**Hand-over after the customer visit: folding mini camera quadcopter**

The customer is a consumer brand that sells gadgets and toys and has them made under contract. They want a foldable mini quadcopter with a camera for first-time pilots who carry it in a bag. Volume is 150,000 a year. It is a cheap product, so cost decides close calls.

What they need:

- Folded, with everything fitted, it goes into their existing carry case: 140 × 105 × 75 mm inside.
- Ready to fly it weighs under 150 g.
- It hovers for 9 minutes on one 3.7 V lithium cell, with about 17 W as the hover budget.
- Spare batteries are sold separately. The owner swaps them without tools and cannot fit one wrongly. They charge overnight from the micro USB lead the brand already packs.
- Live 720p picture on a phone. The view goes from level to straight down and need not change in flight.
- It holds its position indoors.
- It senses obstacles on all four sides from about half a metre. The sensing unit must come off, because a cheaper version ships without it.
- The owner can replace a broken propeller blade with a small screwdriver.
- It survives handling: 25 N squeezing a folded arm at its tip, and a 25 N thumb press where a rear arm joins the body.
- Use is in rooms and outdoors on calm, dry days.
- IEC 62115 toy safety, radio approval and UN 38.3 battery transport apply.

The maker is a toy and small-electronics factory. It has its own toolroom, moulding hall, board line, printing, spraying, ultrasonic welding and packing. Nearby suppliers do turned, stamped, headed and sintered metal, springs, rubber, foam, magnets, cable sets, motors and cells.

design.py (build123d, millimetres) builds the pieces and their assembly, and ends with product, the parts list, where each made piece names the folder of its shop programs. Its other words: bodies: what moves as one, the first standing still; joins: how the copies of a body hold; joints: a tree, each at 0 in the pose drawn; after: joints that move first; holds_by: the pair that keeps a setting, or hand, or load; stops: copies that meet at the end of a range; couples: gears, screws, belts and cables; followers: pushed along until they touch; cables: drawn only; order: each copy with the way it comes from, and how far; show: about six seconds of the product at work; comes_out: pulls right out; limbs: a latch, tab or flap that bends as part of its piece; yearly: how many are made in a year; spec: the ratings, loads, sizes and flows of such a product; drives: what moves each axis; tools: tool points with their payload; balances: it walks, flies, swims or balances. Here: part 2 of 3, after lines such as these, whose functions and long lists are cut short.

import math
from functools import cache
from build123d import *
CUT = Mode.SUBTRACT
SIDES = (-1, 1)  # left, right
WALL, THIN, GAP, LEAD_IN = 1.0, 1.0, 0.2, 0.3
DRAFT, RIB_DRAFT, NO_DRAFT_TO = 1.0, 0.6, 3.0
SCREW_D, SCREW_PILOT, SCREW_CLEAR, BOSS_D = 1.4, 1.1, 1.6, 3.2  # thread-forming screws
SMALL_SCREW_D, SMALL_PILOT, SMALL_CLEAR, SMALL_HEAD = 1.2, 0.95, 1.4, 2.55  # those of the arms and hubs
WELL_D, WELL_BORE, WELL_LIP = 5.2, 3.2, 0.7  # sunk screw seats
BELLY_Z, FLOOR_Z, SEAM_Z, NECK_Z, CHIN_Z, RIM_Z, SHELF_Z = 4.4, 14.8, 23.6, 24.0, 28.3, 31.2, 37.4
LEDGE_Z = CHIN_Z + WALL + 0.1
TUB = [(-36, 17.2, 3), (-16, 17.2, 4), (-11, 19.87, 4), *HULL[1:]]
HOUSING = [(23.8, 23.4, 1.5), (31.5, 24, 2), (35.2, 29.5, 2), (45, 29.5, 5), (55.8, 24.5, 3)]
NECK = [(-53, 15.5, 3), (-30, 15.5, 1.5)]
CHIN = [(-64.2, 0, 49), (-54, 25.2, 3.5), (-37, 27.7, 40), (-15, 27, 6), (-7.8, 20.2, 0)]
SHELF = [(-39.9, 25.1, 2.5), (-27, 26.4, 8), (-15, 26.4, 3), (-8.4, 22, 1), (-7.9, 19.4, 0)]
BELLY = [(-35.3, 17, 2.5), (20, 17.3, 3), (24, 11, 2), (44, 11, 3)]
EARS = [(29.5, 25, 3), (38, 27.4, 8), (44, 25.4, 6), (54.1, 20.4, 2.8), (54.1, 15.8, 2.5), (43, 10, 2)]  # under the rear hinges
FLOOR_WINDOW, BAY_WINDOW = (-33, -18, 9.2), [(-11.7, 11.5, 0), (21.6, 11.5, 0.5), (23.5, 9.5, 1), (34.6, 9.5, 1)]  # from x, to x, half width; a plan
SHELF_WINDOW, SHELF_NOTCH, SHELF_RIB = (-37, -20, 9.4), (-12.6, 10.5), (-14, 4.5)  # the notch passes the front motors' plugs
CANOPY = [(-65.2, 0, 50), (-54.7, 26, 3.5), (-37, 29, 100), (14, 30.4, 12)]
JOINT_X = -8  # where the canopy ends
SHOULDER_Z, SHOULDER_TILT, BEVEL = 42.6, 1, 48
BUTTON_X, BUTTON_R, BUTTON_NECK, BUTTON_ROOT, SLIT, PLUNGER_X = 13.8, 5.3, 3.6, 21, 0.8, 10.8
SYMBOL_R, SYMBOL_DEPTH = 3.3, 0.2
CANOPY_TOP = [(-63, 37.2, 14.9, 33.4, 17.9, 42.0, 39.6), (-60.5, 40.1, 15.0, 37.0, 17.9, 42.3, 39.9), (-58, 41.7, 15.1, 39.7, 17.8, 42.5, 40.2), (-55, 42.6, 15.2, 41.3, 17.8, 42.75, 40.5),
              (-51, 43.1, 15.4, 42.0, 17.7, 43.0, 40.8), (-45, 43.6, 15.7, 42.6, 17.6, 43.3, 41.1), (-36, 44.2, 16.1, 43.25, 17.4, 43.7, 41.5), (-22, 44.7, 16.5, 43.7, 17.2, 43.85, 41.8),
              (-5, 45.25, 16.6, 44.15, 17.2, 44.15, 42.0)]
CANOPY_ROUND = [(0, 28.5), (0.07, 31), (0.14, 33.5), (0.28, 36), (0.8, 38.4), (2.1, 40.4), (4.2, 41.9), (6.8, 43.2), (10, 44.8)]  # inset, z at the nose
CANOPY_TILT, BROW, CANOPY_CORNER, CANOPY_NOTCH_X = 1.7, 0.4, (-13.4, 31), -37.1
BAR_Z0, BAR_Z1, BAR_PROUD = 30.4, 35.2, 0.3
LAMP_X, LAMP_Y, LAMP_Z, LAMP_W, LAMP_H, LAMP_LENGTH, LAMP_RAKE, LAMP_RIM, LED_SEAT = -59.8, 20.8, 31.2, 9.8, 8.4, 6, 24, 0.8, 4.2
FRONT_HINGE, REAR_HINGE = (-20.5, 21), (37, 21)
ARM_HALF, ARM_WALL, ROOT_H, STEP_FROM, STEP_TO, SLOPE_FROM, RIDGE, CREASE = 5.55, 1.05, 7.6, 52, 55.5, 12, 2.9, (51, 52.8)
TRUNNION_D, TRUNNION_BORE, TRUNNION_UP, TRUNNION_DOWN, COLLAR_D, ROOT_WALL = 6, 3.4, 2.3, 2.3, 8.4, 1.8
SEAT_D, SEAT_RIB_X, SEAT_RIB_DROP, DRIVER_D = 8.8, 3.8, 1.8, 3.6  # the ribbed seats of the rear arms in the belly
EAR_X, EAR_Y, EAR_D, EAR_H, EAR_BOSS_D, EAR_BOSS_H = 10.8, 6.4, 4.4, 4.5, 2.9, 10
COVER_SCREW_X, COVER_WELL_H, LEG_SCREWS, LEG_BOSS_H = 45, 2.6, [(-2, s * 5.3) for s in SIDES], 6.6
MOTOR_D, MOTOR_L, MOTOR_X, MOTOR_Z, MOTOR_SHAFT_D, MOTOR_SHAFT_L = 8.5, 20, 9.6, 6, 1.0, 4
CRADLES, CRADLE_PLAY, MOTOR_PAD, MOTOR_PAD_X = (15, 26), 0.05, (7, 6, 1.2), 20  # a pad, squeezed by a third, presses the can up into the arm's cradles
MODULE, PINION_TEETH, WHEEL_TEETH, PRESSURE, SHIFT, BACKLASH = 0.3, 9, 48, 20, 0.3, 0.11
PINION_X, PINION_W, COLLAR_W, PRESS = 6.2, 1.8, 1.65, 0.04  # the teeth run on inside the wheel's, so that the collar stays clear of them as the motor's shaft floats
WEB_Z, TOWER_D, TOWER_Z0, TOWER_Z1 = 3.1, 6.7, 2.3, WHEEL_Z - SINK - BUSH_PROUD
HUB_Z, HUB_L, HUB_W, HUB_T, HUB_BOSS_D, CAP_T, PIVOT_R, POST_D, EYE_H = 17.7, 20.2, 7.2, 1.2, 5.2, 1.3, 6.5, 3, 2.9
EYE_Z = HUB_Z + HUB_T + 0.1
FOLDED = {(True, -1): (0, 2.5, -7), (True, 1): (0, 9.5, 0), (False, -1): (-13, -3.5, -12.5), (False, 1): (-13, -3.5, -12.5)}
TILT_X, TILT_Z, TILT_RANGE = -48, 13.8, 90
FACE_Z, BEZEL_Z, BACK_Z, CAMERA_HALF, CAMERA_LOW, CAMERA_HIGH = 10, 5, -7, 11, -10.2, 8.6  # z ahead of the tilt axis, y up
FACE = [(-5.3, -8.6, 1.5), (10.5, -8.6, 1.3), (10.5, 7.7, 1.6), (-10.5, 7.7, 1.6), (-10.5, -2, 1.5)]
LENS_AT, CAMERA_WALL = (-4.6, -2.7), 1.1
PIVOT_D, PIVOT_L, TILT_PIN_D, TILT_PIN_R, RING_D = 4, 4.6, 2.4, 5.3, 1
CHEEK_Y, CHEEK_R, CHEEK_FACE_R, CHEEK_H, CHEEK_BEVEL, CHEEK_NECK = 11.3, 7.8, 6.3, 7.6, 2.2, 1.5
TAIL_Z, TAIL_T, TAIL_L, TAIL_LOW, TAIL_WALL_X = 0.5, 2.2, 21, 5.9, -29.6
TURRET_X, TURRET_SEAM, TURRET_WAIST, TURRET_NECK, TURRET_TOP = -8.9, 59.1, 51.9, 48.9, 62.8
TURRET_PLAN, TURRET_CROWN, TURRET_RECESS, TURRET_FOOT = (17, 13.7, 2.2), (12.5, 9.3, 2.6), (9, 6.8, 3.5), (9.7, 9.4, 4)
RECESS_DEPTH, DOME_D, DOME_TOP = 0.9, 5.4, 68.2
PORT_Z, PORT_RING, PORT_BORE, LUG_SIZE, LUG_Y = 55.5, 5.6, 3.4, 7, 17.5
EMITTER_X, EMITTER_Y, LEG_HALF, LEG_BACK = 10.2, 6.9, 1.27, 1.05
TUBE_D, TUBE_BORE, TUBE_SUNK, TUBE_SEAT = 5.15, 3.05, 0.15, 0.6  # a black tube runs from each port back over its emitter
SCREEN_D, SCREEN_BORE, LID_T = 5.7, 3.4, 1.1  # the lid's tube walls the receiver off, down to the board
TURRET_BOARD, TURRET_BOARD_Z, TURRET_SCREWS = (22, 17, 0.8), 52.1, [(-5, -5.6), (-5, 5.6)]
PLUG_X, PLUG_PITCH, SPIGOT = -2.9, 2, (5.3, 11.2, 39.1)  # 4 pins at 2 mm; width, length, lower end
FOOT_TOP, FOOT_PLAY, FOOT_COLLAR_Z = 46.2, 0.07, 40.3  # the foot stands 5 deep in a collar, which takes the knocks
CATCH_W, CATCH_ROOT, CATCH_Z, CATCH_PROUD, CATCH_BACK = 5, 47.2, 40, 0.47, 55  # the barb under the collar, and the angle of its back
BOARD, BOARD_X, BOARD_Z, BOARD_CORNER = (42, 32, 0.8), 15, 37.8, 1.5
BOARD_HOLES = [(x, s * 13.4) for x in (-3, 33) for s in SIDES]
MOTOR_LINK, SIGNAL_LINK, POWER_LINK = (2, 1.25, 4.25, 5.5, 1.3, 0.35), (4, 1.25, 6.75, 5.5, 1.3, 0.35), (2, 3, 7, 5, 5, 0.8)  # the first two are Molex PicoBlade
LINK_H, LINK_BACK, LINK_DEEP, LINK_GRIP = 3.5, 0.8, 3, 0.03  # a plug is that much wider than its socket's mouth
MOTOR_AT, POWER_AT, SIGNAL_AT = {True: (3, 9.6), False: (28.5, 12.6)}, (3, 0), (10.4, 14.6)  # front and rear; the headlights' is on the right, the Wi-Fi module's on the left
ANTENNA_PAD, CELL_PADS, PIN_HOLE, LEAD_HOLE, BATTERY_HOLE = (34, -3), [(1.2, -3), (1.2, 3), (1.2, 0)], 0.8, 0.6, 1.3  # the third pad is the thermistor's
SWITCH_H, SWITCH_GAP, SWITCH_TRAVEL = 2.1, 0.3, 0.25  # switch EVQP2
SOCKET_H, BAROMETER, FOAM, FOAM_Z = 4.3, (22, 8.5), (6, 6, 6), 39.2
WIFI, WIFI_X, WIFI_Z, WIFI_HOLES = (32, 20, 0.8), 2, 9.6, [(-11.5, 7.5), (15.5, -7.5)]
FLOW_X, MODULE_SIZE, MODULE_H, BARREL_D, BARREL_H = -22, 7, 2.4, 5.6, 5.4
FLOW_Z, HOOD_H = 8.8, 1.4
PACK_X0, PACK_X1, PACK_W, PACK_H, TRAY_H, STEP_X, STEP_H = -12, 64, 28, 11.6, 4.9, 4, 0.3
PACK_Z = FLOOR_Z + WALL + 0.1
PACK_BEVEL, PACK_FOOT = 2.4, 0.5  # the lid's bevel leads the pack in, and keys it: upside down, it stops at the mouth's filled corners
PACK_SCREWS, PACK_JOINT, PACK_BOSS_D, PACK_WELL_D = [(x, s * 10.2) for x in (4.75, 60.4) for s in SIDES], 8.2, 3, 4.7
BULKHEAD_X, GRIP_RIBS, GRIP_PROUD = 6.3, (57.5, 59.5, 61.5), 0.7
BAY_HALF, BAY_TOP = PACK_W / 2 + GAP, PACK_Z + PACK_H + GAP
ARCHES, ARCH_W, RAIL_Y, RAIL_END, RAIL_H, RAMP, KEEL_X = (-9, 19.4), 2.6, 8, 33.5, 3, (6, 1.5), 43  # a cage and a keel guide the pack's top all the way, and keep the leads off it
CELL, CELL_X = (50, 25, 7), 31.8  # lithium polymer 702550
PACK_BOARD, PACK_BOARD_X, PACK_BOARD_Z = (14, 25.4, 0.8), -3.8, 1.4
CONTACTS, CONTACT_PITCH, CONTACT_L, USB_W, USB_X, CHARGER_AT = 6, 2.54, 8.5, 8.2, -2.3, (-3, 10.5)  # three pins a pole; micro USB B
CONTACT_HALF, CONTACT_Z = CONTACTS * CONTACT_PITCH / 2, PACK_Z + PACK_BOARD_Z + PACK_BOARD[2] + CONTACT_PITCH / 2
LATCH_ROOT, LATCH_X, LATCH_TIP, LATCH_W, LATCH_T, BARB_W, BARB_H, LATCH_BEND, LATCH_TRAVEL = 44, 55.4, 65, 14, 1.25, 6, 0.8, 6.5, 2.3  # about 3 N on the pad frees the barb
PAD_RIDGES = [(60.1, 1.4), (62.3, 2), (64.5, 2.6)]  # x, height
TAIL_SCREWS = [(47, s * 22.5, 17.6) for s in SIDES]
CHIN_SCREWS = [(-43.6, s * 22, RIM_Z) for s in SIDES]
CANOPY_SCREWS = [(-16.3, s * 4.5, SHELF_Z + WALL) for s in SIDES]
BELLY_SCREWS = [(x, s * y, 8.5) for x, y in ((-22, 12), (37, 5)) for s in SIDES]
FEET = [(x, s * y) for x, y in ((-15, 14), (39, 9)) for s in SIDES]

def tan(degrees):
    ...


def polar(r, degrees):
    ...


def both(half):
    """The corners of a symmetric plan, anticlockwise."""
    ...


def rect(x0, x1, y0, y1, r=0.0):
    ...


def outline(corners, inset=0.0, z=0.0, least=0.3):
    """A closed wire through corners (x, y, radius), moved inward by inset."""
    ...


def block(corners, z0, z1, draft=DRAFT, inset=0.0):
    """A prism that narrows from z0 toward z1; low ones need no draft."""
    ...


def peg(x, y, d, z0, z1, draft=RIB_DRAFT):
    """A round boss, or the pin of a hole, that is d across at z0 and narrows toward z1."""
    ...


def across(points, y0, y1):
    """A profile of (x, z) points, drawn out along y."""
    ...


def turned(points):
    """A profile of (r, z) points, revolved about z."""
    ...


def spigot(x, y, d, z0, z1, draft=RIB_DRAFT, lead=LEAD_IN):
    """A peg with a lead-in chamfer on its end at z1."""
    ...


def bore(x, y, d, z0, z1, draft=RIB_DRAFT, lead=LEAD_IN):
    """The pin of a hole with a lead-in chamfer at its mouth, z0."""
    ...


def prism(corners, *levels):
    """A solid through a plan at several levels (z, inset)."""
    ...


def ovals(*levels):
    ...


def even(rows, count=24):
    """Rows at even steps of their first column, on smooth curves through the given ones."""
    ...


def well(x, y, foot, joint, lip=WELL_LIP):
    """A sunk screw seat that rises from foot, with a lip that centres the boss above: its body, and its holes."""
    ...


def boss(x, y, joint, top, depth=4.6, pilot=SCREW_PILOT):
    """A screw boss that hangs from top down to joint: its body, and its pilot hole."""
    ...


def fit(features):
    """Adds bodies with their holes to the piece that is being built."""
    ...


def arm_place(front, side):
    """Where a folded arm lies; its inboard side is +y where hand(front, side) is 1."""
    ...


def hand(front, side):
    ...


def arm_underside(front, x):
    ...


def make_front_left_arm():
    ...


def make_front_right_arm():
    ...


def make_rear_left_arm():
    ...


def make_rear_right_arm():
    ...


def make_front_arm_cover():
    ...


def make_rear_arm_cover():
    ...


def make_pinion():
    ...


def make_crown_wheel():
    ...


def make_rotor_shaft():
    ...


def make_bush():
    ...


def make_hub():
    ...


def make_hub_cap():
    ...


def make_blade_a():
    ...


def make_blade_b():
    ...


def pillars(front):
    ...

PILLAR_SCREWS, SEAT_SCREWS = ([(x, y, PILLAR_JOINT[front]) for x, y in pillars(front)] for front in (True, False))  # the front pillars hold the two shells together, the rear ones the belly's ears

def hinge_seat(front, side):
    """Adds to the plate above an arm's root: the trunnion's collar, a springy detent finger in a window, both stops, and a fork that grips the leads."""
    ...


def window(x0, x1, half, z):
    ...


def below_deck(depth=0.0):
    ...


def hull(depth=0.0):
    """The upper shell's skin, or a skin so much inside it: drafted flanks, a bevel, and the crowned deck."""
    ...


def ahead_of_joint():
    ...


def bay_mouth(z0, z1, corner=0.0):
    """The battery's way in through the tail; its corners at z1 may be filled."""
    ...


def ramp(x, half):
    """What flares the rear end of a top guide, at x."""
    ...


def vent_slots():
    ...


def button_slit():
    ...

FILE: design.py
def power_symbol():
    with BuildSketch(Plane.XY.offset(SHOULDER_Z)) as symbol:
        with Locations((BUTTON_X, 0)):
            Circle(SYMBOL_R + 0.3)
            Circle(SYMBOL_R - 0.3, mode=CUT)
            Rectangle(2 * SYMBOL_R, 4.2, align=(Align.MIN, Align.CENTER), mode=CUT)
        with Locations((BUTTON_X + 2.4, 0)):
            SlotOverall(4, 0.6)
    return [Solid.extrude(face, (0, 0, 6)).cut(below_deck(SYMBOL_DEPTH)) for face in symbol.sketch.faces()]


def spigot_plan():
    """Round at the rear and square at the front, so that the turret goes in one way only."""
    return [(x, y, 1.7 if x > PLUG_X else 0.4) for x, y, _ in rect(PLUG_X - SPIGOT[0] / 2, PLUG_X + SPIGOT[0] / 2, -SPIGOT[1] / 2, SPIGOT[1] / 2)]


@cache
def make_upper_shell():
    board_top, collar = BOARD_Z + BOARD[2], SPIGOT[0] / 2 + FOOT_PLAY
    with BuildPart() as part:
        add(hull())
        add(block(both(HOUSING), SEAM_Z, SEAM_Z + WALL))  # lids of the rear hinge housings
        add(hull(WALL), mode=CUT)
        # What hangs from the deck: front walls, the turret's collar with its ribs, the battery's keel, board bosses, the foam's seat, the button's plunger
        with BuildPart():
            add([block(rect(JOINT_X - 1, JOINT_X + 1.5, s * 10.5, s * 22), 48, SHELF_Z, RIB_DRAFT) for s in SIDES])
            add(block(spigot_plan(), FOOT_TOP, FOOT_COLLAR_Z, RIB_DRAFT, -FOOT_PLAY - WALL))
            add([block(rect(x, x + WALL + 0.1, -half, half), FOOT_TOP, FOOT_COLLAR_Z + 0.7, RIB_DRAFT) for x, half in ((PLUG_X - collar - WALL - 0.2, 11), (PLUG_X + collar + 0.1, 22))])
            add(block(rect(KEEL_X, 60, -0.67, 0.67), 48, BAY_TOP, RIB_DRAFT).cut(ramp(LATCH_X + 0.2, 2)))
            fit(boss(x, y, board_top, 48, 4) for x, y in BOARD_HOLES)
            add(block(rect(-2.4, 2.4, -2.4, 2.4, 1), 48, FOAM_Z + FOAM[2]).translate(BAROMETER))
            add(peg(PLUNGER_X, 0, 2.3, 48, board_top + SWITCH_H + SWITCH_GAP))
            add(hull(WALL / 2), mode=Mode.INTERSECT)
        add(ahead_of_joint(), mode=CUT)
        # Shelf under the canopy with the front hinges
        add(block(both(SHELF), SHELF_Z, SHELF_Z + WALL).cut(block(rect(SHELF_NOTCH[0], 0, -SHELF_NOTCH[1], SHELF_NOTCH[1], 1), SHELF_Z, SHELF_Z + WALL)))
        add(window(*SHELF_WINDOW, SHELF_Z), mode=CUT)
        for s in SIDES:
            hinge_seat(True, s)
            add(block(rect(-37, SHELF_RIB[0], s * 9.9, s * 11), SHELF_Z, SHELF_Z - SHELF_RIB[1], RIB_DRAFT))
        fit(boss(x, y, z, SEAM_Z) for x, y, z in TAIL_SCREWS)
        add([peg(x, y, SCREW_CLEAR, SHELF_Z, z) for x, y, z in CANOPY_SCREWS], mode=CUT)
        # Openings: battery, turret plug, vents, power button
        add(bay_mouth(SEAM_Z - 1, BAY_TOP, PACK_BEVEL + 0.1), mode=CUT)
        add(prism(spigot_plan(), (FOOT_TOP, -FOOT_PLAY - 0.9), (FOOT_TOP - 1.4, -FOOT_PLAY), (FOOT_COLLAR_Z - 0.1, 4.6 * tan(RIB_DRAFT) - FOOT_PLAY)), mode=CUT)
        add([*vent_slots(), button_slit()], mode=CUT)
        add(power_symbol(), mode=CUT)
    return part.part


def tub(depth=0.0):
    """The lower shell's skin, or a skin so much inside it: tub, rear hinge housings, and the neck over the camera."""
    top = LEDGE_Z + bool(depth)
    inset = depth - (top - SEAM_Z) * tan(DRAFT)
    return block(both(TUB), top, FLOOR_Z + depth, inset=inset).fuse(block(both(HOUSING), top, FLOOR_Z + depth, inset=inset), block(both(NECK), top, NECK_Z + depth, inset=depth))


def lamp_barrel(inset, z0, z1, draft=DRAFT):
    ring = lambda z, less: Wire([Edge.make_ellipse(LAMP_W / 2 - less, LAMP_H / 2 - less, Plane.XY.offset(z))])
    return Solid.make_loft([ring(z0, inset), ring(z1, inset + (z1 - z0) * tan(draft))], ruled=True) if draft else Solid.extrude(Face(ring(z0, inset)), (0, 0, z1 - z0))


def lamp_seats():
    return [lamp_barrel(-0.1, -0.1, 14, 0).fuse(peg(0, 0, 4.2, -1.3, 0)).moved(lamp_place(s)) for s in SIDES]


def behind_joint(z=SEAM_Z):
    return across([(JOINT_X + 0.2, z), (100, z), (100, 60), (JOINT_X - 0.4, 60)], -70, 70)


def under_cage():
    """The bay under the rails and under each arch; the floor is open there."""
    spread = (BAY_TOP - FLOOR_Z + 1) * tan(RIB_DRAFT)
    plans = [both(BAY_WINDOW)] + [rect(x - ARCH_W / 2 - 0.3, x + ARCH_W / 2 + 0.3, -BAY_HALF, BAY_HALF) for x in ARCHES]
    return [block(plan, FLOOR_Z - 1, BAY_TOP, RIB_DRAFT, -spread * bool(k)) for k, plan in enumerate(plans)]


@cache
def make_lower_shell():
    floor, plug_x, low = FLOOR_Z + WALL, PACK_X0 - 1.1 - CONTACT_PITCH, CONTACT_Z - CONTACT_PITCH / 2
    with BuildPart() as part:
        add(tub())
        # Chin tray; behind the canopy's notch it is the ledge under the front arms
        add(Solid.make_loft([outline(both(CHIN), inset, z) for inset, z in ((0.6, CHIN_Z), (0, CHIN_Z + 0.6), (0, RIM_Z - 0.1))], ruled=True))
        add(block(both(CHIN), LEDGE_Z, RIM_Z, inset=WALL), mode=CUT)
        add([block(rect(CANOPY_NOTCH_X - 0.4, 0, -40, 40), LEDGE_Z, RIM_Z), block(rect(-70, -53, -LAMP_Y, LAMP_Y), BAR_Z0 - 0.05, RIM_Z)], mode=CUT)
        add(tub(WALL), mode=CUT)
        add([behind_joint(), bay_mouth(SEAM_Z + 1, floor), *lamp_seats()], mode=CUT)
        for s in SIDES:
            hinge_seat(False, s)
            add(peg(FRONT_HINGE[0], s * FRONT_HINGE[1], COLLAR_D, CHIN_Z, LEDGE_Z - TRUNNION_DOWN + GAP))
            add(bore(FRONT_HINGE[0], s * FRONT_HINGE[1], TRUNNION_D + GAP, LEDGE_Z, LEDGE_Z - TRUNNION_DOWN), mode=CUT)
        # Battery bay: side rails, and a cage of two arches and two top rails, all flared toward the mouth
        rail = [(ARCHES[0], 0), (23, 0), (27, 1.1), (27, 1.1 + THIN), (23, THIN), (ARCHES[0], THIN)]
        add([block([(x, s * (BAY_HALF + y), 0) for x, y in rail[::s]], floor, floor + 1.8) for s in SIDES])
        add([block(rect(x - ARCH_W / 2, x + ARCH_W / 2, -BAY_HALF - THIN, BAY_HALF + THIN), floor, BAY_TOP + THIN, RIB_DRAFT, -0.15) for x in ARCHES])
        add([block(rect(ARCHES[0] - 1, RAIL_END, s * (RAIL_Y - THIN / 2), s * (RAIL_Y + THIN / 2)), BAY_TOP, BAY_TOP + RAIL_H, 0) for s in SIDES])
        add([*under_cage(), ramp(RAIL_END, RAIL_Y + 1)], mode=CUT)
        # Holder of the battery plug
        add(block(rect(plug_x - 1.2, PACK_X0 - 0.02, -CONTACT_HALF - 1.2, CONTACT_HALF + 1.2), floor, low + CONTACT_PITCH, RIB_DRAFT))
        add(prism(rect(plug_x, plug_x + CONTACT_PITCH, -CONTACT_HALF, CONTACT_HALF), (low, -0.05), (low + CONTACT_PITCH - LEAD_IN, -0.05), (low + CONTACT_PITCH, -0.3)), mode=CUT)
        add(block(rect(plug_x - 2, PACK_X0, 0.7 - CONTACT_HALF, CONTACT_HALF - 0.7), low + 0.4, low + 2.9), mode=CUT)
        fit(well(x, y, FLOOR_Z, z) for x, y, z in TAIL_SCREWS)
        fit(well(x, y, CHIN_Z, z) for x, y, z in CHIN_SCREWS + PILLAR_SCREWS)
        fit(boss(x, y, z, FLOOR_Z) for x, y, z in BELLY_SCREWS)
        add(window(*FLOOR_WINDOW, FLOOR_Z), mode=CUT)
    return part.part


def belly_vents():
    return [(x, s * y) for x in (-6, 2, 10) for y in (1.5, 4.5, 7.5, 10.5, 13.5) for s in SIDES]


@cache
def make_belly_cover():
    floor, seat, wall_x = BELLY_Z + WALL, FLOOR_Z - 2 * GAP - ROOT_H, BELLY[0][0]
    with BuildPart() as part:
        add([Solid.make_loft([outline(both(plan), inset, z) for inset, z in ((0.5, BELLY_Z), (0, BELLY_Z + 0.5), (0, floor))], ruled=True) for plan in (BELLY, EARS)])
        add(block(both(BELLY), floor, FLOOR_Z, RIB_DRAFT))
        add(block(both(BELLY), FLOOR_Z, floor, RIB_DRAFT, WALL), mode=CUT)
        for s in SIDES:
            # Lower seat of a rear arm's trunnion: ribs above and below the ear tie it to the wall, the screws and the pillar
            hinge, pillar, (screw_x, screw_y, joint) = Vector(REAR_HINGE[0], s * REAR_HINGE[1]), Vector(pillars(False)[s > 0]), BELLY_SCREWS[2 + (s > 0)]
            add(peg(hinge.X, hinge.Y, SEAT_D, floor, seat))
            for x in (hinge.X - SEAT_RIB_X, hinge.X + SEAT_RIB_X):
                add(block(rect(x - 0.55, x + 0.55, s * (BELLY[-1][1] - 0.5), hinge.Y), floor, seat))
                add(block(rect(x - 0.55, x + 0.55, screw_y, hinge.Y + s), BELLY_Z, BELLY_Z - SEAT_RIB_DROP))
            add(block(rect(screw_x - 0.55, screw_x + 0.55, screw_y, s * (BELLY[-1][1] - 0.5)), floor, joint, RIB_DRAFT))
            add(block(rect(0, (pillar - hinge).length, -0.55, 0.55), floor, seat).rotate(Axis.Z, math.degrees(math.atan2(pillar.Y - hinge.Y, pillar.X - hinge.X)) - s * 6).translate(hinge))
            add(bore(hinge.X, hinge.Y, TRUNNION_D + GAP, seat, BELLY_Z), mode=CUT)
            # Two slotted walls hold a cheek's tail
            add(block(rect(TAIL_WALL_X, TAIL_WALL_X + 1.2, s * 10.2, s * 16.4), floor, FLOOR_Z - 1, RIB_DRAFT))
            y = CHEEK_Y + TAIL_Z
            add(block(rect(wall_x - 1, TAIL_WALL_X + 1.6, s * (y - 0.13), s * (y + TAIL_T + 0.13)), FLOOR_Z + 0.1, TAIL_LOW, RIB_DRAFT), mode=CUT)
            for x, top in ((wall_x - 0.5, FLOOR_Z), (TAIL_WALL_X - 0.5, FLOOR_Z - 1)):
                add(prism(rect(x, x + 2.2, s * y, s * (y + TAIL_T)), (top - 0.6, 0), (top, -0.45)), mode=CUT)
        add([block(rect(x - DRIVER_D / 2, x + DRIVER_D / 2, y - math.copysign(DRIVER_D / 2, y), 2 * y, 1.7), BELLY_Z, floor) for x, y, _ in TAIL_SCREWS], mode=CUT)  # the driver's way to the tail screws
        add(block(rect(wall_x - 1, wall_x + 2, 0.5, 8.5), FLOOR_Z + 0.1, FLOOR_Z - 2.8), mode=CUT)  # way of the camera's flex
        fit(well(x, y, BELLY_Z, z) for x, y, z in BELLY_SCREWS + SEAT_SCREWS)
        # Posts of the Wi-Fi board
        for x, y in WIFI_HOLES:
            add([peg(x, y, BOSS_D, floor, WIFI_Z), peg(x, -y, 2, floor, WIFI_Z)])
            add(peg(x, y, SCREW_PILOT, WIFI_Z, floor, 0), mode=CUT)
        # Seat and hood of the downward camera
        add([peg(FLOW_X, 0, BARREL_D + 2.3, floor, FLOW_Z), Solid.make_cone(5.3, 3.9, HOOD_H, Plane((FLOW_X, 0, BELLY_Z), z_dir=(0, 0, -1)))])
        add(bore(FLOW_X, 0, BARREL_D + 0.2, FLOW_Z, BELLY_Z - HOOD_H - 0.1), mode=CUT)
        add([block(rect(x - 3, x + 3, y - 1, y + 1, 0.8), BELLY_Z, 0, 4) for x, y in FEET])
        with BuildSketch(Plane.XY.offset(BELLY_Z)):
            with Locations(belly_vents()):
                SlotOverall(6, 1.4)
        extrude(amount=WALL, mode=CUT)
    return part.part


@cache
def canopy_skin(depth=0.0):
    """The canopy's skin, or a skin so much inside it: a rounded rim under a crowned top whose middle panel sinks toward the nose."""
    rings, tops = [], []
    for k, (inset, z) in enumerate(CANOPY_ROUND):
        before, after = CANOPY_ROUND[max(k - 1, 0)], CANOPY_ROUND[min(k + 1, len(CANOPY_ROUND) - 1)]
        lean = math.atan2(after[0] - before[0], after[1] - before[1])
        tilt = Pos(LAMP_X - BROW * inset, 0, z - depth * math.sin(lean)) * Rot(0, -CANOPY_TILT, 0) * Pos(-LAMP_X, 0, 0)
        rings.append(outline(both(CANOPY), inset + depth * math.cos(lean), 0, 2).moved(tilt))
    for x, crown, panel_y, panel_z, shoulder_y, shoulder_z, rim_z in even(CANOPY_TOP):
        x, wide = x + depth * 0.45, depth * 0.5
        at = lambda y, z: Vector(x, y, z - depth)
        edges = [Edge.make_three_point_arc(at(-panel_y - wide, panel_z), at(0, crown), at(panel_y + wide, panel_z))]
        for s in SIDES:
            shoulder, rim = at(s * (shoulder_y + wide), shoulder_z), at(s * 33, rim_z)
            edges += [Edge.make_line(at(s * (panel_y + wide), panel_z), shoulder), Edge.make_three_point_arc(shoulder, (shoulder + rim) / 2 + Vector(0, 0, 0.2), rim), Edge.make_line(rim, (x, s * 33, 20))]
        tops.append(Wire([*edges, Edge.make_line((x, -33, 20), (x, 33, 20))]))
    return Solid.make_loft(rings) & Solid.make_loft(tops)


def canopy_notches():
    """Open toward the rim: the arms' slots, and the seats of the light bar."""
    return [block(rect(CANOPY_NOTCH_X - 0.1, 20, s * 22, s * 40), RIM_Z - 1, SHELF_Z + 0.1) for s in SIDES] + [block(rect(-80, -53, -LAMP_Y, LAMP_Y), RIM_Z - 1, BAR_Z1 + 0.05)]


@cache
def make_canopy():
    behind = both([(JOINT_X - 0.1, 17, 0), (*CANOPY_CORNER, 0), (30, CANOPY_CORNER[1], 0)])
    with BuildPart() as part:
        add(canopy_skin())
        add(canopy_skin(WALL), mode=CUT)
        add(block(rect(-80, 30, -40, 40), 10, RIM_Z, 0), mode=CUT)
        add(canopy_notches() + lamp_seats(), mode=CUT)
        # Walls that close the shoulders at the rear, and the screw bosses
        with BuildPart():
            add(block(behind, 46, SHELF_Z + WALL + 0.1, inset=-WALL - 0.3))
            add(block(rect(-20, 0, -16, 16), 30, 47), mode=CUT)
            fit(boss(x, y, z, 46, 4.6 if z < SHELF_Z else 4.5) for x, y, z in CHIN_SCREWS + CANOPY_SCREWS)
            add(canopy_skin(WALL / 2), mode=Mode.INTERSECT)
        add(block(behind, 20, 50, inset=-0.45), mode=CUT)
    return part.part


def nose_band(outer, inner, z0, z1, half):
    """A strip along the canopy's nose, between two insets."""
    plan = both(CANOPY)
    return block(plan, z0, z1, 0, outer).cut(block(plan, z0 - 1, z1 + 1, 0, inner)) & block(rect(-70, -50, -half, half), z0 - 1, z1 + 1, 0)


def lamp_place(side):
    """On a lamp's rear rim, looking forward."""
    return Plane((LAMP_X + LAMP_LENGTH, side * LAMP_Y, LAMP_Z), (0, -1, 0), (-1, 0, 0)).location


@cache
def make_light_bar():
    face = Pos(0, 0, LAMP_LENGTH) * Rot(-LAMP_RAKE, 0, 0)
    with BuildPart() as lamp:
        add(lamp_barrel(0, 0, 9))
        add(peg(0, 0, 16, 0, 6, 0).moved(face), mode=CUT)
        add(lamp_barrel(LAMP_RIM + 0.1, 0, 9, 0) & peg(0, 0, 16, -0.3, 6, 0).moved(face), mode=CUT)
    with BuildPart() as room:  # with the socket of a 3 mm LED
        add([lamp_barrel(1.15, -1, 1.6, 0), bore(0, 0, 3.1, 1.6, LED_SEAT, 0)])
    with BuildPart() as part:
        add([nose_band(-BAR_PROUD, 1.7, BAR_Z0, BAR_Z1, LAMP_Y), nose_band(1.6, 2.7, BAR_Z1 - 1.2, BAR_Z1 + 1, 14)])
        with Locations([lamp_place(s) for s in SIDES]):
            add(lamp.part)
            add(room.part, mode=CUT)
    return part.part


# ---------------------------------------------------------------- nose camera

CAMERA_PLAN = rect(-CAMERA_HALF, CAMERA_HALF, CAMERA_LOW, CAMERA_HIGH, 2)


def pivots(play=0.0):
    """The two tilt pivots and the two stop pins."""
    return [spigot(0, 0, d + 2 * play, 0, length + CAMERA_WALL + 0.1, 0).moved(Plane((s * (CAMERA_HALF - CAMERA_WALL - 0.1), y, 0), z_dir=(s, 0, 0)).location) for s in SIDES for d, y, length in ((PIVOT_D, 0, PIVOT_L), (TILT_PIN_D, TILT_PIN_R, 2.2))]


def camera_front_skin(depth=0.0):
    return block(CAMERA_PLAN, -bool(depth), BEZEL_Z - depth, inset=depth - bool(depth) * tan(DRAFT)).fuse(block(FACE, BEZEL_Z - 1.5, FACE_Z - 1.2 * depth, inset=depth))


def camera_back_skin(depth=0.0):
    tail = rect(0.2 - CAMERA_HALF, CAMERA_HALF - 0.2, -5.6, 5.2, 2)
    return Solid.make_loft([outline(CAMERA_PLAN, depth, 0), outline(CAMERA_PLAN, depth + 0.06, -3.4 + 0.6 * depth), outline(tail, depth, BACK_Z + depth)], ruled=True)


def make_camera_front():
    with BuildPart() as part:
        add(camera_front_skin())
        add(camera_front_skin(CAMERA_WALL), mode=CUT)
        add(peg(*LENS_AT, BARREL_D + 2.4, FACE_Z - 0.5, BEZEL_Z - CAMERA_WALL))
        add(bore(*LENS_AT, BARREL_D + 0.2, BEZEL_Z - CAMERA_WALL, FACE_Z), mode=CUT)
        add(block(FACE, FACE_Z - 0.2, FACE_Z, inset=0.7), mode=CUT)
        add(pivots(0.05), mode=CUT)
    return part.part


def make_camera_back():
    with BuildPart() as part:
        add(camera_back_skin())
        add(camera_back_skin(CAMERA_WALL), mode=CUT)
        for y, way in ((CAMERA_LOW, 1), (CAMERA_HIGH, -1)):  # tongues that locate the front
            add(block(rect(-6, 6, y + way * 0.3, y + way * 2.5), BACK_Z, 0) & camera_back_skin(THIN / 2))
            add(prism(rect(-5.5, 5.5, y + way * (CAMERA_WALL + 0.08), y + way * 2.25), (0, 0), (1.2 - LEAD_IN, 0), (1.2, 0.25)))
        add(pivots())
        add(block(rect(LENS_AT[0] - 3.5, LENS_AT[0] + 3.5, -0.8, 0.8), BACK_Z, BACK_Z + CAMERA_WALL + 0.1), mode=CUT)
    return part.part


def cheek_skin(depth=0.0):
    foot = -1 if depth else CHEEK_NECK
    return turned([(0, foot), (CHEEK_R - depth, foot), (CHEEK_R - depth, TAIL_Z + TAIL_T), (CHEEK_R - depth - 0.06, CHEEK_H - CHEEK_BEVEL - 0.3 * depth), (CHEEK_FACE_R - 0.55 * depth, CHEEK_H - depth), (0, CHEEK_H - depth)])


@cache
def make_left_cheek():
    low, high, pin = TAIL_LOW - TILT_Z, FLOOR_Z - 0.05 - TILT_Z, TILT_PIN_D / 2 + 0.01
    hooks = (BELLY[0][0] + 1.3 - TILT_X, TAIL_WALL_X - 1.2 - TILT_X)  # ribs between the belly's two slotted walls
    with BuildPart() as part:
        add(cheek_skin())
        add(block(rect(0, TAIL_L, low, high), TAIL_Z, TAIL_Z + TAIL_T))
        add([block(rect(x, x + 1.1, low, high), TAIL_Z, TAIL_Z + TAIL_T + 1.3) for x in hooks])
        add(cheek_skin(CAMERA_WALL), mode=CUT)
        # Socket of the pivot and its friction ring; two ribs stop the tilt
        with BuildPart():
            add(peg(0, 0, PIVOT_D + 3.8, CHEEK_H, 0))
            add([block(rect(pin, pin + 1.1, 3.2, CHEEK_R), CHEEK_H, 0.3, RIB_DRAFT, -0.06), block(rect(-CHEEK_R, -3.2, -pin - 1.1, -pin), CHEEK_H, 0.3, RIB_DRAFT, -0.06)])
            add(cheek_skin(THIN / 2), mode=Mode.INTERSECT)
        add([bore(0, 0, PIVOT_D + 1.7 * RING_D, 0, 1.4, lead=0.2), bore(0, 0, PIVOT_D + GAP + 0.05, 1.4, CHEEK_H - CAMERA_WALL, lead=0.15)], mode=CUT)
    return part.part


def make_right_cheek():
    return make_left_cheek().mirror(Plane.YZ)


# ---------------------------------------------------------------- turret

PORTS = [(0, TURRET_PLAN[0]), (90, LUG_Y), (180, TURRET_PLAN[0]), (270, LUG_Y)]  # direction, distance of the mouth


def turret_skin(depth=0.0):
    top, foot = TURRET_SEAM + bool(depth), 45.7 + depth if depth else 43
    return ovals((TURRET_PLAN, top, depth - 0.02 * bool(depth)), (TURRET_PLAN, TURRET_WAIST + depth / 2, depth + 0.15), (TURRET_FOOT, TURRET_NECK + 0.7 * depth, depth), (TURRET_FOOT, foot, depth + 0.15))


def port_place(angle, distance):
    return Rot(0, 0, angle) * Plane((distance, 0, PORT_Z), (0, 1, 0), (1, 0, 0)).location


def port():
    """The seat of a light tube, about the port's mouth."""
    return turned([(0, 0.2), (PORT_RING / 2 + 0.15, 0.2), (PORT_RING / 2, -LEAD_IN), (PORT_RING / 2, -TUBE_SEAT), (TUBE_D / 2 + 0.03, -TUBE_SEAT), (TUBE_D / 2 + 0.02, -6), (0, -6)])


CATCH_X = PLUG_X - TURRET_X - SPIGOT[0] / 2  # the foot's front face, in the turret


def foot_room():
    """The hollow round the socket, and the two slits that free the catch."""
    half_x, half_y = SPIGOT[0] / 2 - WALL - 0.05, SPIGOT[1] / 2 - WALL - 0.1
    room = prism(rect(-half_x, half_x, -half_y, half_y, 0.5), (SPIGOT[2], -0.2), (SPIGOT[2] + LEAD_IN, 0), (CATCH_ROOT, 0.08)).translate((PLUG_X - TURRET_X, 0))
    return [room, *(block(rect(CATCH_X - 1.1, CATCH_X + WALL + 0.5, s * CATCH_W / 2, s * (CATCH_W / 2 + 1.1)), SPIGOT[2], CATCH_ROOT, RIB_DRAFT) for s in SIDES)]


def catch_window():
    """The gap in the floor ahead of the catch, down to its barb."""
    return block(rect(CATCH_X - 1.1, CATCH_X + 0.15, -CATCH_W / 2 - 0.3, CATCH_W / 2 + 0.3), CATCH_ROOT, CATCH_Z, RIB_DRAFT)


@cache
def make_turret_base():
    taper = (FOOT_TOP - SPIGOT[2]) * tan(RIB_DRAFT)
    with BuildPart() as part:
        add(turret_skin())
        add(below_deck(-0.03).translate((-TURRET_X, 0, 0)), mode=CUT)
        with Locations([port_place(angle, LUG_Y) for angle in (90, 270)]):
            add(block(rect(-LUG_SIZE / 2, LUG_SIZE / 2, -LUG_SIZE / 2, LUG_SIZE / 2, 1.7), -4.9, 0))
        add(turret_skin(THIN), mode=CUT)
        with Locations([port_place(*spot) for spot in PORTS]):
            add(port(), mode=CUT)
        # Keyed foot round the socket; a tongue of its front wall is a spring with a barb, ramped both ways
        with Locations((-TURRET_X, 0)):
            add(prism(spigot_plan(), (FOOT_TOP, 0), (SPIGOT[2] + LEAD_IN, taper), (SPIGOT[2], taper + LEAD_IN)))
        add(block(rect(CATCH_X + 0.15, CATCH_X + WALL + 0.25, WALL - SPIGOT[1] / 2, SPIGOT[1] / 2 - WALL), FOOT_TOP, CATCH_ROOT + 1.6))
        add(catch_window(), mode=CUT)
        x, back = CATCH_X + taper, (CATCH_PROUD + LEAD_IN) / tan(CATCH_BACK)
        add(across([(x + LEAD_IN, SPIGOT[2]), (x - CATCH_PROUD, CATCH_Z - 0.05), (x - CATCH_PROUD, CATCH_Z), (x + LEAD_IN, CATCH_Z + back)], -CATCH_W / 2 - 0.1, CATCH_W / 2 + 0.1))
        add(foot_room(), mode=CUT)
        # Seats of the board
        fit(well(x, y, 45.4, TURRET_BOARD_Z, 0) for x, y in TURRET_SCREWS)
        add([peg(x, y, WELL_BORE, 44, 45.5) for x, y in TURRET_SCREWS], mode=CUT)
        add([peg(1, s * 7.3, 2, 46.2, TURRET_BOARD_Z) for s in SIDES])
    return part.part


def light_tube(mouth, emitter):
    """Its rim is the ring round a port; its far end slips over the emitter, up to the flange."""
    end = emitter + 1.1 - mouth
    with BuildPart() as part:
        with BuildSketch(Plane.XZ):
            Polygon((PORT_BORE / 2, -TUBE_SUNK), (TUBE_BORE / 2 - (end + TUBE_SEAT) * tan(RIB_DRAFT), -TUBE_SEAT), (TUBE_BORE / 2, end), (TUBE_D / 2 - 0.2, end), (TUBE_D / 2 + (end + TUBE_SEAT) * tan(RIB_DRAFT), end + LEAD_IN), (TUBE_D / 2, -TUBE_SEAT),
                    (PORT_RING / 2 - 0.05, -TUBE_SEAT), (PORT_RING / 2 - 0.05, -TUBE_SUNK), align=None)
        revolve(axis=Axis.Z)
    return part.part


def make_end_tube():
    return light_tube(TURRET_PLAN[0], EMITTER_X)


def make_side_tube():
    return light_tube(LUG_Y, EMITTER_Y)


def lid_room(depth=0.0):
    inner = (TURRET_CROWN[0] + 0.2, TURRET_CROWN[1] + 0.1, 2.4)
    return ovals((TURRET_PLAN, TURRET_SEAM - 3, 2 - depth), (TURRET_PLAN, TURRET_SEAM, 2 - depth), (inner, TURRET_TOP - RECESS_DEPTH - LID_T + depth))


DOME_Z, TURRET_BOARD_TOP = TURRET_TOP - RECESS_DEPTH - LID_T, TURRET_BOARD_Z + TURRET_BOARD[2]


@cache
def make_turret_lid():
    with BuildPart() as part:
        add(ovals((TURRET_PLAN, TURRET_SEAM), (TURRET_PLAN, TURRET_SEAM + 0.3), (TURRET_CROWN, TURRET_TOP)))
        add(ovals((TURRET_PLAN, TURRET_SEAM, THIN + 0.1), (TURRET_PLAN, TURRET_SEAM - 0.5, THIN + 0.1), (TURRET_PLAN, TURRET_SEAM - 0.5 - LEAD_IN, THIN + 0.1 + LEAD_IN)))
        add(lid_room(), mode=CUT)
        add(ovals((TURRET_RECESS, TURRET_TOP + 0.1), (TURRET_RECESS, TURRET_TOP - RECESS_DEPTH, 0.2)), mode=CUT)
        # The dome stands in an opaque socket, and the receiver in a tube that bears on the board
        add([peg(0, 0, DOME_D + 2 * LID_T, DOME_Z + 0.5, DOME_Z - LID_T), peg(0, 0, SCREEN_D, DOME_Z - LID_T, TURRET_BOARD_TOP)])
        add([bore(0, 0, DOME_D + 0.06, TURRET_TOP - RECESS_DEPTH, DOME_Z), bore(0, 0, SCREEN_BORE, TURRET_BOARD_TOP, DOME_Z)], mode=CUT)
        fit(boss(x, y, TURRET_BOARD_TOP, TURRET_TOP - RECESS_DEPTH - 0.5) for x, y in TURRET_SCREWS)
    return part.part


def make_dome():
    r, high = DOME_D / 2 - 0.06, DOME_TOP - DOME_Z
    with BuildPart() as part:
        with BuildSketch(Plane.XZ):
            with BuildLine():
                Polyline((r, high - r), (DOME_D / 2, THIN), (DOME_D / 2, 0), (r - THIN + 0.08, 0), (r - THIN, high - r))
                CenterArc((0, high - r), r, 0, 90)
                CenterArc((0, high - r), r - THIN, 0, 90)
                Line((0, high), (0, high - THIN))
            make_face()
        revolve(axis=Axis.Z)
    return part.part


# ---------------------------------------------------------------- battery

PACK_PLAN = rect(PACK_X0, PACK_X1, -PACK_W / 2, PACK_W / 2, 2)


def tray_notches():
    z = PACK_BOARD_Z + PACK_BOARD[2] - 0.1
    return [block(rect(PACK_X0 - 1, PACK_X0 + 1.5, -CONTACT_HALF - GAP, CONTACT_HALF + GAP), z, TRAY_H + 0.1), block(rect(USB_X - USB_W / 2, USB_X + USB_W / 2, -PACK_W / 2 - 1, 1.5 - PACK_W / 2), z - 0.1, TRAY_H + 0.1)]


def usb_relief():
    return block(rect(USB_X - USB_W / 2, USB_X + USB_W / 2, -PACK_W / 2 - 1, 1.5 - PACK_W / 2), TRAY_H - 0.1, TRAY_H + 0.4)


def seam_step(play=0.0):
    return block(PACK_PLAN, TRAY_H, TRAY_H - STEP_H - play, inset=WALL / 2 - play) & block(rect(STEP_X - play, GRIP_RIBS[-1] + play, -PACK_W, PACK_W), TRAY_H, TRAY_H - 1)


def grip_ribs(z):
    return [block(rect(x - 0.5, x + 0.5, s * (PACK_W / 2 - 0.4), s * (PACK_W / 2 + GRIP_PROUD), 0.4), TRAY_H, z, RIB_DRAFT) for x in GRIP_RIBS for s in SIDES]


def lid_skin(depth=0.0):
    """Bevelled along both flanks and the nose."""
    knee, top = PACK_H - PACK_BEVEL - 0.4 * depth, PACK_H - depth
    inset, run = depth + (knee - TRAY_H) * tan(DRAFT), top - knee
    crown = rect(PACK_X0 + run, PACK_X1 - 0.05, run - PACK_W / 2, PACK_W / 2 - run, 2)
    return Solid.make_loft([outline(PACK_PLAN, depth, TRAY_H), outline(PACK_PLAN, inset, knee), outline(crown, inset, top)], ruled=True)


def latch_notch():
    """The gap in the lid's tail wall under the latch, in which the tray's wall rises."""
    return block(rect(PACK_X1 - THIN - 0.4, LATCH_TIP + 1, -LATCH_W / 2 - SLIT, LATCH_W / 2 + SLIT), TRAY_H - 0.1, PACK_H - THIN, RIB_DRAFT)

def make_battery_tray():
    taper = (TRAY_H - PACK_FOOT) * tan(DRAFT)
    with BuildPart() as part:
        add(prism(PACK_PLAN, (TRAY_H, 0), (PACK_FOOT, taper), (0, taper + PACK_FOOT)))
        add(block(PACK_PLAN, TRAY_H, THIN, inset=WALL), mode=CUT)
        add([block(rect(x - 0.5, x + 0.5, -11, 11), THIN, PACK_BOARD_Z) for x in (PACK_BOARD_X - 5.5, PACK_BOARD_X + 5.5)])
        add([*tray_notches(), seam_step(0.05)], mode=CUT)
        add(grip_ribs(PACK_FOOT + 0.5))
        # Bulkhead between board and cell: its rib and its two bosses take the plug's push
        add(block(rect(BULKHEAD_X - 1.15, BULKHEAD_X, PACK_SCREWS[0][1], PACK_SCREWS[1][1]), THIN, PACK_JOINT - 0.4, RIB_DRAFT))
        add([block(rect(BULKHEAD_X - 2, BULKHEAD_X + 1, y - 0.9, y + 0.9), PACK_JOINT, TRAY_H - 0.2) for _, y in CELL_PADS], mode=CUT)
        add(block(rect(PACK_BOARD_X + PACK_BOARD[0] / 2 + 0.03, BULKHEAD_X - 0.5, -0.6, 0.6), THIN, THIN + 2.6))
        fit((peg(x, y, PACK_BOSS_D, THIN, PACK_JOINT), peg(x, y, SMALL_PILOT, PACK_JOINT, PACK_JOINT - 4.6, 0)) for x, y in PACK_SCREWS)
        # The tail wall stops the latch before it is strained or reaches the cell
        add(block(rect(PACK_X1 - THIN, PACK_X1, -LATCH_W / 2 - 0.6, LATCH_W / 2 + 0.6), TRAY_H, PACK_H - LATCH_T - LATCH_TRAVEL, RIB_DRAFT))
    return part.part


def make_battery_lid():
    half, under = LATCH_W / 2, PACK_H - THIN
    with BuildPart() as part:
        add(lid_skin())
        add([lid_skin(THIN), usb_relief(), latch_notch()], mode=CUT)
        # Sunk screw seats, posts that hold the board down, and the step that locates the tray
        with BuildPart():
            for x, y in PACK_SCREWS:
                seat = rect(x - PACK_WELL_D / 2, x + PACK_WELL_D / 2 + (x > CELL_X), y - math.copysign(PACK_WELL_D / 2, y), math.copysign(PACK_W / 2, y), 1.5)
                add(block(seat, under + 0.5, PACK_JOINT, 0))
            add([peg(x, s * y, 1.9, under + 0.5, PACK_BOARD_Z + PACK_BOARD[2]) for x, y in ((PACK_BOARD_X - 5.5, 10), (PACK_BOARD_X + 5.5, 6.4)) for s in SIDES])
            add(lid_skin(THIN / 2).fuse(block(PACK_PLAN, TRAY_H, 0, 0, THIN)), mode=Mode.INTERSECT)
        add([peg(x, y, d, PACK_H + 0.1, z, 0) for x, y in PACK_SCREWS for d, z in ((SMALL_HEAD + 0.2, PACK_JOINT + THIN), (SMALL_CLEAR, PACK_JOINT))], mode=CUT)
        add(seam_step().cut(block(PACK_PLAN, TRAY_H, TRAY_H - 1, inset=THIN)))
        add(grip_ribs(PACK_H - PACK_BEVEL - 0.2))
        # Latch: a tongue with a barb, and a ridged thumb pad that runs out past the tail
        add([block(rect(LATCH_ROOT, LATCH_TIP, s * half, s * (half + SLIT)), under, PACK_H) for s in SIDES], mode=CUT)
        add(block(rect(LATCH_ROOT - 2, LATCH_TIP, -half, half), PACK_H - LATCH_T, PACK_H))
        add(across([(LATCH_X - 3, PACK_H), (LATCH_X, PACK_H), (LATCH_X, PACK_H + BARB_H), (LATCH_X - 0.5, PACK_H + BARB_H)], -BARB_W / 2, BARB_W / 2))
        add([block(rect(x - 0.5, x + 0.5, -half, half), PACK_H, PACK_H + high) for x, high in PAD_RIDGES])
    return part.part


# ---------------------------------------------------------------- boards and pads

PLUG_PINS = [(k - 1.5) * PLUG_PITCH for k in range(4)]
CONTACT_PINS = [(k + 0.5) * CONTACT_PITCH - CONTACT_HALF for k in range(CONTACTS)]
CORNERS = {"front left": (True, -1), "front right": (True, 1), "rear left": (False, -1), "rear right": (False, 1)}
PORT_EMITTERS = [(angle, EMITTER_Y if angle % 180 else EMITTER_X) for angle, _ in PORTS]
RECEIVER_PINS = [(0, s * LEG_HALF) for s in (1, 0, -1)]

# A socket's mouth looks along its -x: forward, or inboard for the two signal sockets
MOTOR_SOCKETS = {name: Pos(MOTOR_AT[front][0], side * MOTOR_AT[front][1], BOARD_Z) for name, (front, side) in CORNERS.items()}
WIFI_SOCKET, LAMP_SOCKET = (Pos(SIGNAL_AT[0], s * SIGNAL_AT[1], BOARD_Z) * Rot(0, 0, 90 * s) for s in SIDES)
POWER_SOCKET = Pos(*POWER_AT, BOARD_Z)


def poles(link):
    return [(k - (link[0] - 1) / 2) * link[1] for k in range(link[0])]


def socket_pins(link, place):
    return [tuple((place * Pos(0, y)).position)[:2] for y in poles(link)]


def emitter_pins(angle, distance):
    return [tuple(polar(distance - LEG_BACK, angle) + polar(s * LEG_HALF, angle + 90))[:2] for s in SIDES]


def bare_board(size, holes):
    with BuildPart() as part:
        with BuildSketch():
            RectangleRounded(size[0], size[1], BOARD_CORNER)
            for x, y, d in holes:
                with Locations((x, y)):
                    Circle(d / 2, mode=CUT)
        extrude(amount=size[2])
    return part.part


def make_flight_board():
    small = [pin for link, places in ((MOTOR_LINK, MOTOR_SOCKETS.values()), (SIGNAL_LINK, (WIFI_SOCKET, LAMP_SOCKET))) for place in places for pin in socket_pins(link, place)]
    holes = {SCREW_CLEAR: BOARD_HOLES, PIN_HOLE: [(PLUG_X, y) for y in PLUG_PINS], BATTERY_HOLE: socket_pins(POWER_LINK, POWER_SOCKET), LEAD_HOLE: [*small, ANTENNA_PAD]}
    return bare_board(BOARD, [(x - BOARD_X, y, d) for d, spots in holes.items() for x, y in spots])


def make_turret_board():
    pins = [(PLUG_X - TURRET_X, y) for y in PLUG_PINS] + [pin for spot in PORT_EMITTERS for pin in emitter_pins(*spot)]
    return bare_board(TURRET_BOARD, [(x, y, d) for d, spots in {SCREW_CLEAR: TURRET_SCREWS, PIN_HOLE: pins, LEAD_HOLE: RECEIVER_PINS}.items() for x, y in spots])


def make_charge_board():
    return bare_board(PACK_BOARD, [])


def pad(size):
    with BuildPart() as part:
        with BuildSketch():
            RectangleRounded(size[0], size[1], 1)
        extrude(amount=size[2])
    return part.part


def make_barometer_foam():
    return pad(FOAM)


def make_motor_pad():
    return pad(MOTOR_PAD)


# ---------------------------------------------------------------- bought parts

def tapping_screw(d, length):
    """Pan-head screw for plastics."""
    return turned([(0, -length), (0.1 * d, -length), (d / 2, 0.8 * d - length), (d / 2, 0), (0.95 * d, 0), (0.95 * d, 0.48 * d), (0.68 * d, 0.83 * d), (0, 0.83 * d)]).cut(
        block(rect(-0.45 * d, 0.45 * d, -0.1 * d, 0.1 * d), 0.45 * d, d), block(rect(-0.1 * d, 0.1 * d, -0.45 * d, 0.45 * d), 0.45 * d, d))


def make_motor():
    """Coreless 8520: the front face at z = 0."""
    r = MOTOR_D / 2
    return turned([(0, -MOTOR_L), (r - 0.3, -MOTOR_L), (r, 0.3 - MOTOR_L), (r, -0.3), (r - 0.3, 0), (1.3, 0), (1.3, 0.5), (MOTOR_SHAFT_D / 2 + 0.02, 0.5), (MOTOR_SHAFT_D / 2 + 0.02, 2 - MOTOR_L), (0, 2 - MOTOR_L)])


def make_motor_shaft():
    return spigot(0, 0, MOTOR_SHAFT_D, 2.05 - MOTOR_L, MOTOR_SHAFT_L, 0, 0.1)


def led(d=3.0):
    with BuildPart() as part:
        add([peg(0, 0, d + 0.8, 0, 1), peg(0, 0, d, 1, 3.66)])
        with Locations((0, 0, 3.66)):
            Sphere(d / 2)
    return part.part


def make_headlight_led():
    return led().fuse(block(rect(-1.5, 1.5, -0.25, 0.25), 0, -4, 0))


def make_emitter():
    """3 mm LED; its legs are bent down through the board, and stand on their shoulders."""
    low, back = TURRET_BOARD_TOP - PORT_Z, (0.25 - LEG_BACK, -0.25 - LEG_BACK)
    legs = [(block(rect(x - 0.25, x + 0.25, -0.25, 0.25), 0, -LEG_BACK), block(rect(x - 0.25, x + 0.25, low - 1.6, 0.25), *back), block(rect(x - 0.55, x + 0.55, low, low + 0.6), *back)) for x in (-LEG_HALF, LEG_HALF)]
    return led().fuse(*(part for leg in legs for part in leg))


def make_receiver():
    """Its legs pass through the board, and stand on their shoulders."""
    top = DOME_TOP - 2.9 - TURRET_BOARD_TOP
    with BuildPart() as part:
        add(peg(0, 0, 3.1, top - 4.5, top, 0))
        with Locations((0, 0, top)):
            Sphere(1.55)
        with Locations(RECEIVER_PINS):
            add([block(rect(-0.15, 0.15, -0.15, 0.15), -1.6, top - 4.4, 0), block(rect(-0.45, 0.45, -0.15, 0.15), 0, 0.6)])
    return part.part


def make_camera_module():
    """The lens looks along z from the square base at z = 0."""
    half = MODULE_SIZE / 2
    barrel = turned([(0, 0), (BARREL_D / 2, 0), (BARREL_D / 2, BARREL_H), (2.1, BARREL_H), (1.1, BARREL_H - 0.6), (0.6, BARREL_H - 0.35), (0, BARREL_H - 0.3)])
    return barrel.fuse(block(rect(-half, half, -half, half, 0.4), 0, -MODULE_H))


def make_wifi_module():
    top = WIFI[2]
    board = bare_board(WIFI, [(x - WIFI_X, y, SCREW_CLEAR) for x, y in WIFI_HOLES])
    return board.fuse(block(rect(-4, 10, -6, 6, 0.5), top, top + 1.8), block(rect(-15.5, -12.5, -3.5, 3.5), top, top + 1.2), block(rect(-10, -7, 1, 8), top, top + 1.2), block(rect(-10.5, -7, -9, -4), top, top + 2))


def make_turret_plug():
    """Stacking header, 4 pins at 2 mm."""
    return block(rect(-1, 1, -4, 4), TURRET_BOARD_Z - 2, TURRET_BOARD_Z).fuse(*(block(rect(-0.25, 0.25, y - 0.25, y + 0.25), BOARD_Z + 2, TURRET_BOARD_Z + 1.5, 0) for y in PLUG_PINS))


def make_turret_socket():
    body = block(rect(-1, 1, -4.2, 4.2), 0, SOCKET_H, 0).cut(*(block(rect(-0.26, 0.26, y - 0.26, y + 0.26), 0.6, SOCKET_H, 0) for y in PLUG_PINS))
    return body.fuse(*(block(rect(-0.2, 0.2, y - 0.2, y + 0.2), 0, -BOARD[2] - 0.3) for y in PLUG_PINS))


def make_battery_plug():
    """Header, 6 pointed pins at 2.54 mm, along z."""
    half = CONTACT_PITCH / 2
    return block(rect(-half, half, -CONTACT_HALF, CONTACT_HALF), 0, -CONTACT_PITCH).fuse(*(prism(rect(-0.32, 0.32, y - 0.32, y + 0.32), (-5.5, 0), (5.5, 0), (6, 0.2)) for y in CONTACT_PINS))


def make_battery_socket():
    half = CONTACT_PITCH / 2
    return block(rect(-half, half, -CONTACT_HALF, CONTACT_HALF), 0, CONTACT_L, 0).cut(*(prism(rect(-0.34, 0.34, y - 0.34, y + 0.34), (0, -0.5), (0.6, 0), (6.5, 0)) for y in CONTACT_PINS))


def make_usb_socket():
    """Micro USB B, surface mount: its mouth looks along -y from y = 0."""
    mouth = block(rect(-3.45, 3.45, -0.1, 4.6), 0.3, 2.2).cut(block(rect(-1.9, 1.9, 0.8, 5), 1.3, 1.8))
    return block(rect(-3.75, 3.75, 0, 5.4), 0, 2.5).cut(mouth)


def make_charger_chip():
    return block(rect(-1, 1, -1, 1), 0, 0.8)


def link_nose(link, lead=0.0, grip=0.0):
    """The keyed nose of a plug: the two corners away from the board are cut off."""
    half, high, key = (link[2] + grip) / 2 - 0.45, LINK_H / 2 - 0.5, 0.7
    plan = both([(-high, half, 0), (high - key, half, 0), (high, half - key, 0)])
    return prism(plan, (-0.5, 0), (LINK_DEEP - LEAD_IN, 0), (LINK_DEEP, lead)).moved(Plane((LINK_BACK - link[3], 0, -LINK_H / 2), (0, 0, -1), (1, 0, 0)).location)


def make_socket(link):
    """Right-angle header: it hangs under z = 0, and its pins pass up through the board."""
    _, _, wide, deep, _, pin = link
    body = block(rect(LINK_BACK - deep, LINK_BACK, -wide / 2, wide / 2), 0, -LINK_H, 0).cut(link_nose(link))
    return body.fuse(*(block(rect(-pin / 2, pin / 2, y - pin / 2, y + pin / 2), 0, BOARD[2] + 0.7) for y in poles(link)))


def make_plug(link):
    _, _, wide, deep, beyond, _ = link
    return block(rect(LINK_BACK - deep - beyond, LINK_BACK - deep, -wide / 2, wide / 2), -0.45, -LINK_H).fuse(link_nose(link, 0.25, LINK_GRIP))


def make_cell():
    with BuildPart() as part:
        Box(*CELL, align=(Align.CENTER, Align.CENTER, Align.MIN))
        fillet(part.edges().filter_by(Axis.X), 1.5)
    return part.part


def make_friction_ring():
    return Solid.make_torus((PIVOT_D + RING_D) / 2, RING_D / 2)


# ---------------------------------------------------------------- places

ARMS = [arm_place(*corner) for corner in CORNERS.values()]
UP, ALONG = Rot(180, 0, 0), Rot(0, -90, 0)  # a screw that is driven upward; a motor that looks at its rotor
CAMERA = Plane((TILT_X, 0, TILT_Z), (0, -1, 0), (-1, 0, 0)).location
TURRET, PACK = Pos(TURRET_X, 0, 0), Pos(0, 0, PACK_Z)


def hub_place(front, side):
    return arm_place(front, side) * Rot(0, 0, hand(front, side) * FOLDED[front, side][0])


def pinion_place(front, side):
    """In mesh with the wheel."""
    return arm_place(front, side) * Pos(PINION_X + PINION_W, 0, MOTOR_Z) * ALONG * Rot(0, 0, hand(front, side) * FOLDED[front, side][0] * WHEEL_TEETH / PINION_TEETH)


def blade_places(front, side):
    """The outer and the inner blade."""
    way, (hub, *blades) = hand(front, side), FOLDED[front, side]
    return [hub_place(front, side) * Pos(0, s * way * PIVOT_R, EYE_Z) * Rot(0, 0, way * (turn - hub)) for s, turn in zip(SIDES, blades)]


def cover_screws(front):
    return [Pos(EAR_X, s * EAR_Y, EAR_H - WALL) for s in SIDES] + [Pos(COVER_SCREW_X, 0, arm_underside(front, COVER_SCREW_X) + COVER_WELL_H - WALL)]


if __name__ == "__main__":
    long_screw, short_screw, small_screw = tapping_screw(SCREW_D, 5), tapping_screw(SCREW_D, 4), tapping_screw(SMALL_SCREW_D, 4)
    arm_screw, motor_pad = tapping_screw(SMALL_SCREW_D, 5), make_motor_pad()
    motor, motor_shaft, pinion, wheel, shaft, bush = make_motor(), make_motor_shaft(), make_pinion(), make_crown_wheel(), make_rotor_shaft(), make_bush()
    hub, cap, blade_a, blade_b = make_hub(), make_hub_cap(), make_blade_a(), make_blade_b()
    camera_module, emitter, headlight, ring = make_camera_module(), make_emitter(), make_headlight_led(), make_friction_ring()
    end_tube, side_tube = make_end_tube(), make_side_tube()
    motor_socket, motor_plug, signal_socket, signal_plug = (make(link) for link in (MOTOR_LINK, SIGNAL_LINK) for make in (make_socket, make_plug))
    hubs = [hub_place(*corner) for corner in CORNERS.values()]
    assembly = Compound(children=[
        Pos() * make_upper_shell(),  # Upper shell-1
        Pos() * make_lower_shell(),  # Lower shell-1
        Pos() * make_belly_cover(),  # Belly cover-1
        Pos() * make_canopy(),  # Canopy-1
        Pos() * make_light_bar(),  # Light bar-1
        *[lamp_place(s) * Pos(0, 0, LED_SEAT - 5.2) * headlight for s in SIDES],  # Headlight LED
        ARMS[0] * make_front_left_arm(),  # Front left arm-1
        ARMS[1] * make_front_right_arm(),  # Front right arm-1
        ARMS[2] * make_rear_left_arm(),  # Rear left arm-1
        ARMS[3] * make_rear_right_arm(),  # Rear right arm-1
        *[place * make_front_arm_cover() for place in ARMS[:2]],  # Front arm cover
        *[place * make_rear_arm_cover() for place in ARMS[2:]],  # Rear arm cover
        *[arm_place(front, side) * spot * UP * arm_screw for front, side in CORNERS.values() for spot in cover_screws(front)],  # Arm screw
        *[place * Pos(x, y, WEB_Z - WALL) * UP * small_screw for place in ARMS[:2] for x, y in LEG_SCREWS],  # Leg screw
        *[place * Pos(MOTOR_PAD_X, 0, THIN) * motor_pad for place in ARMS],  # Motor pad
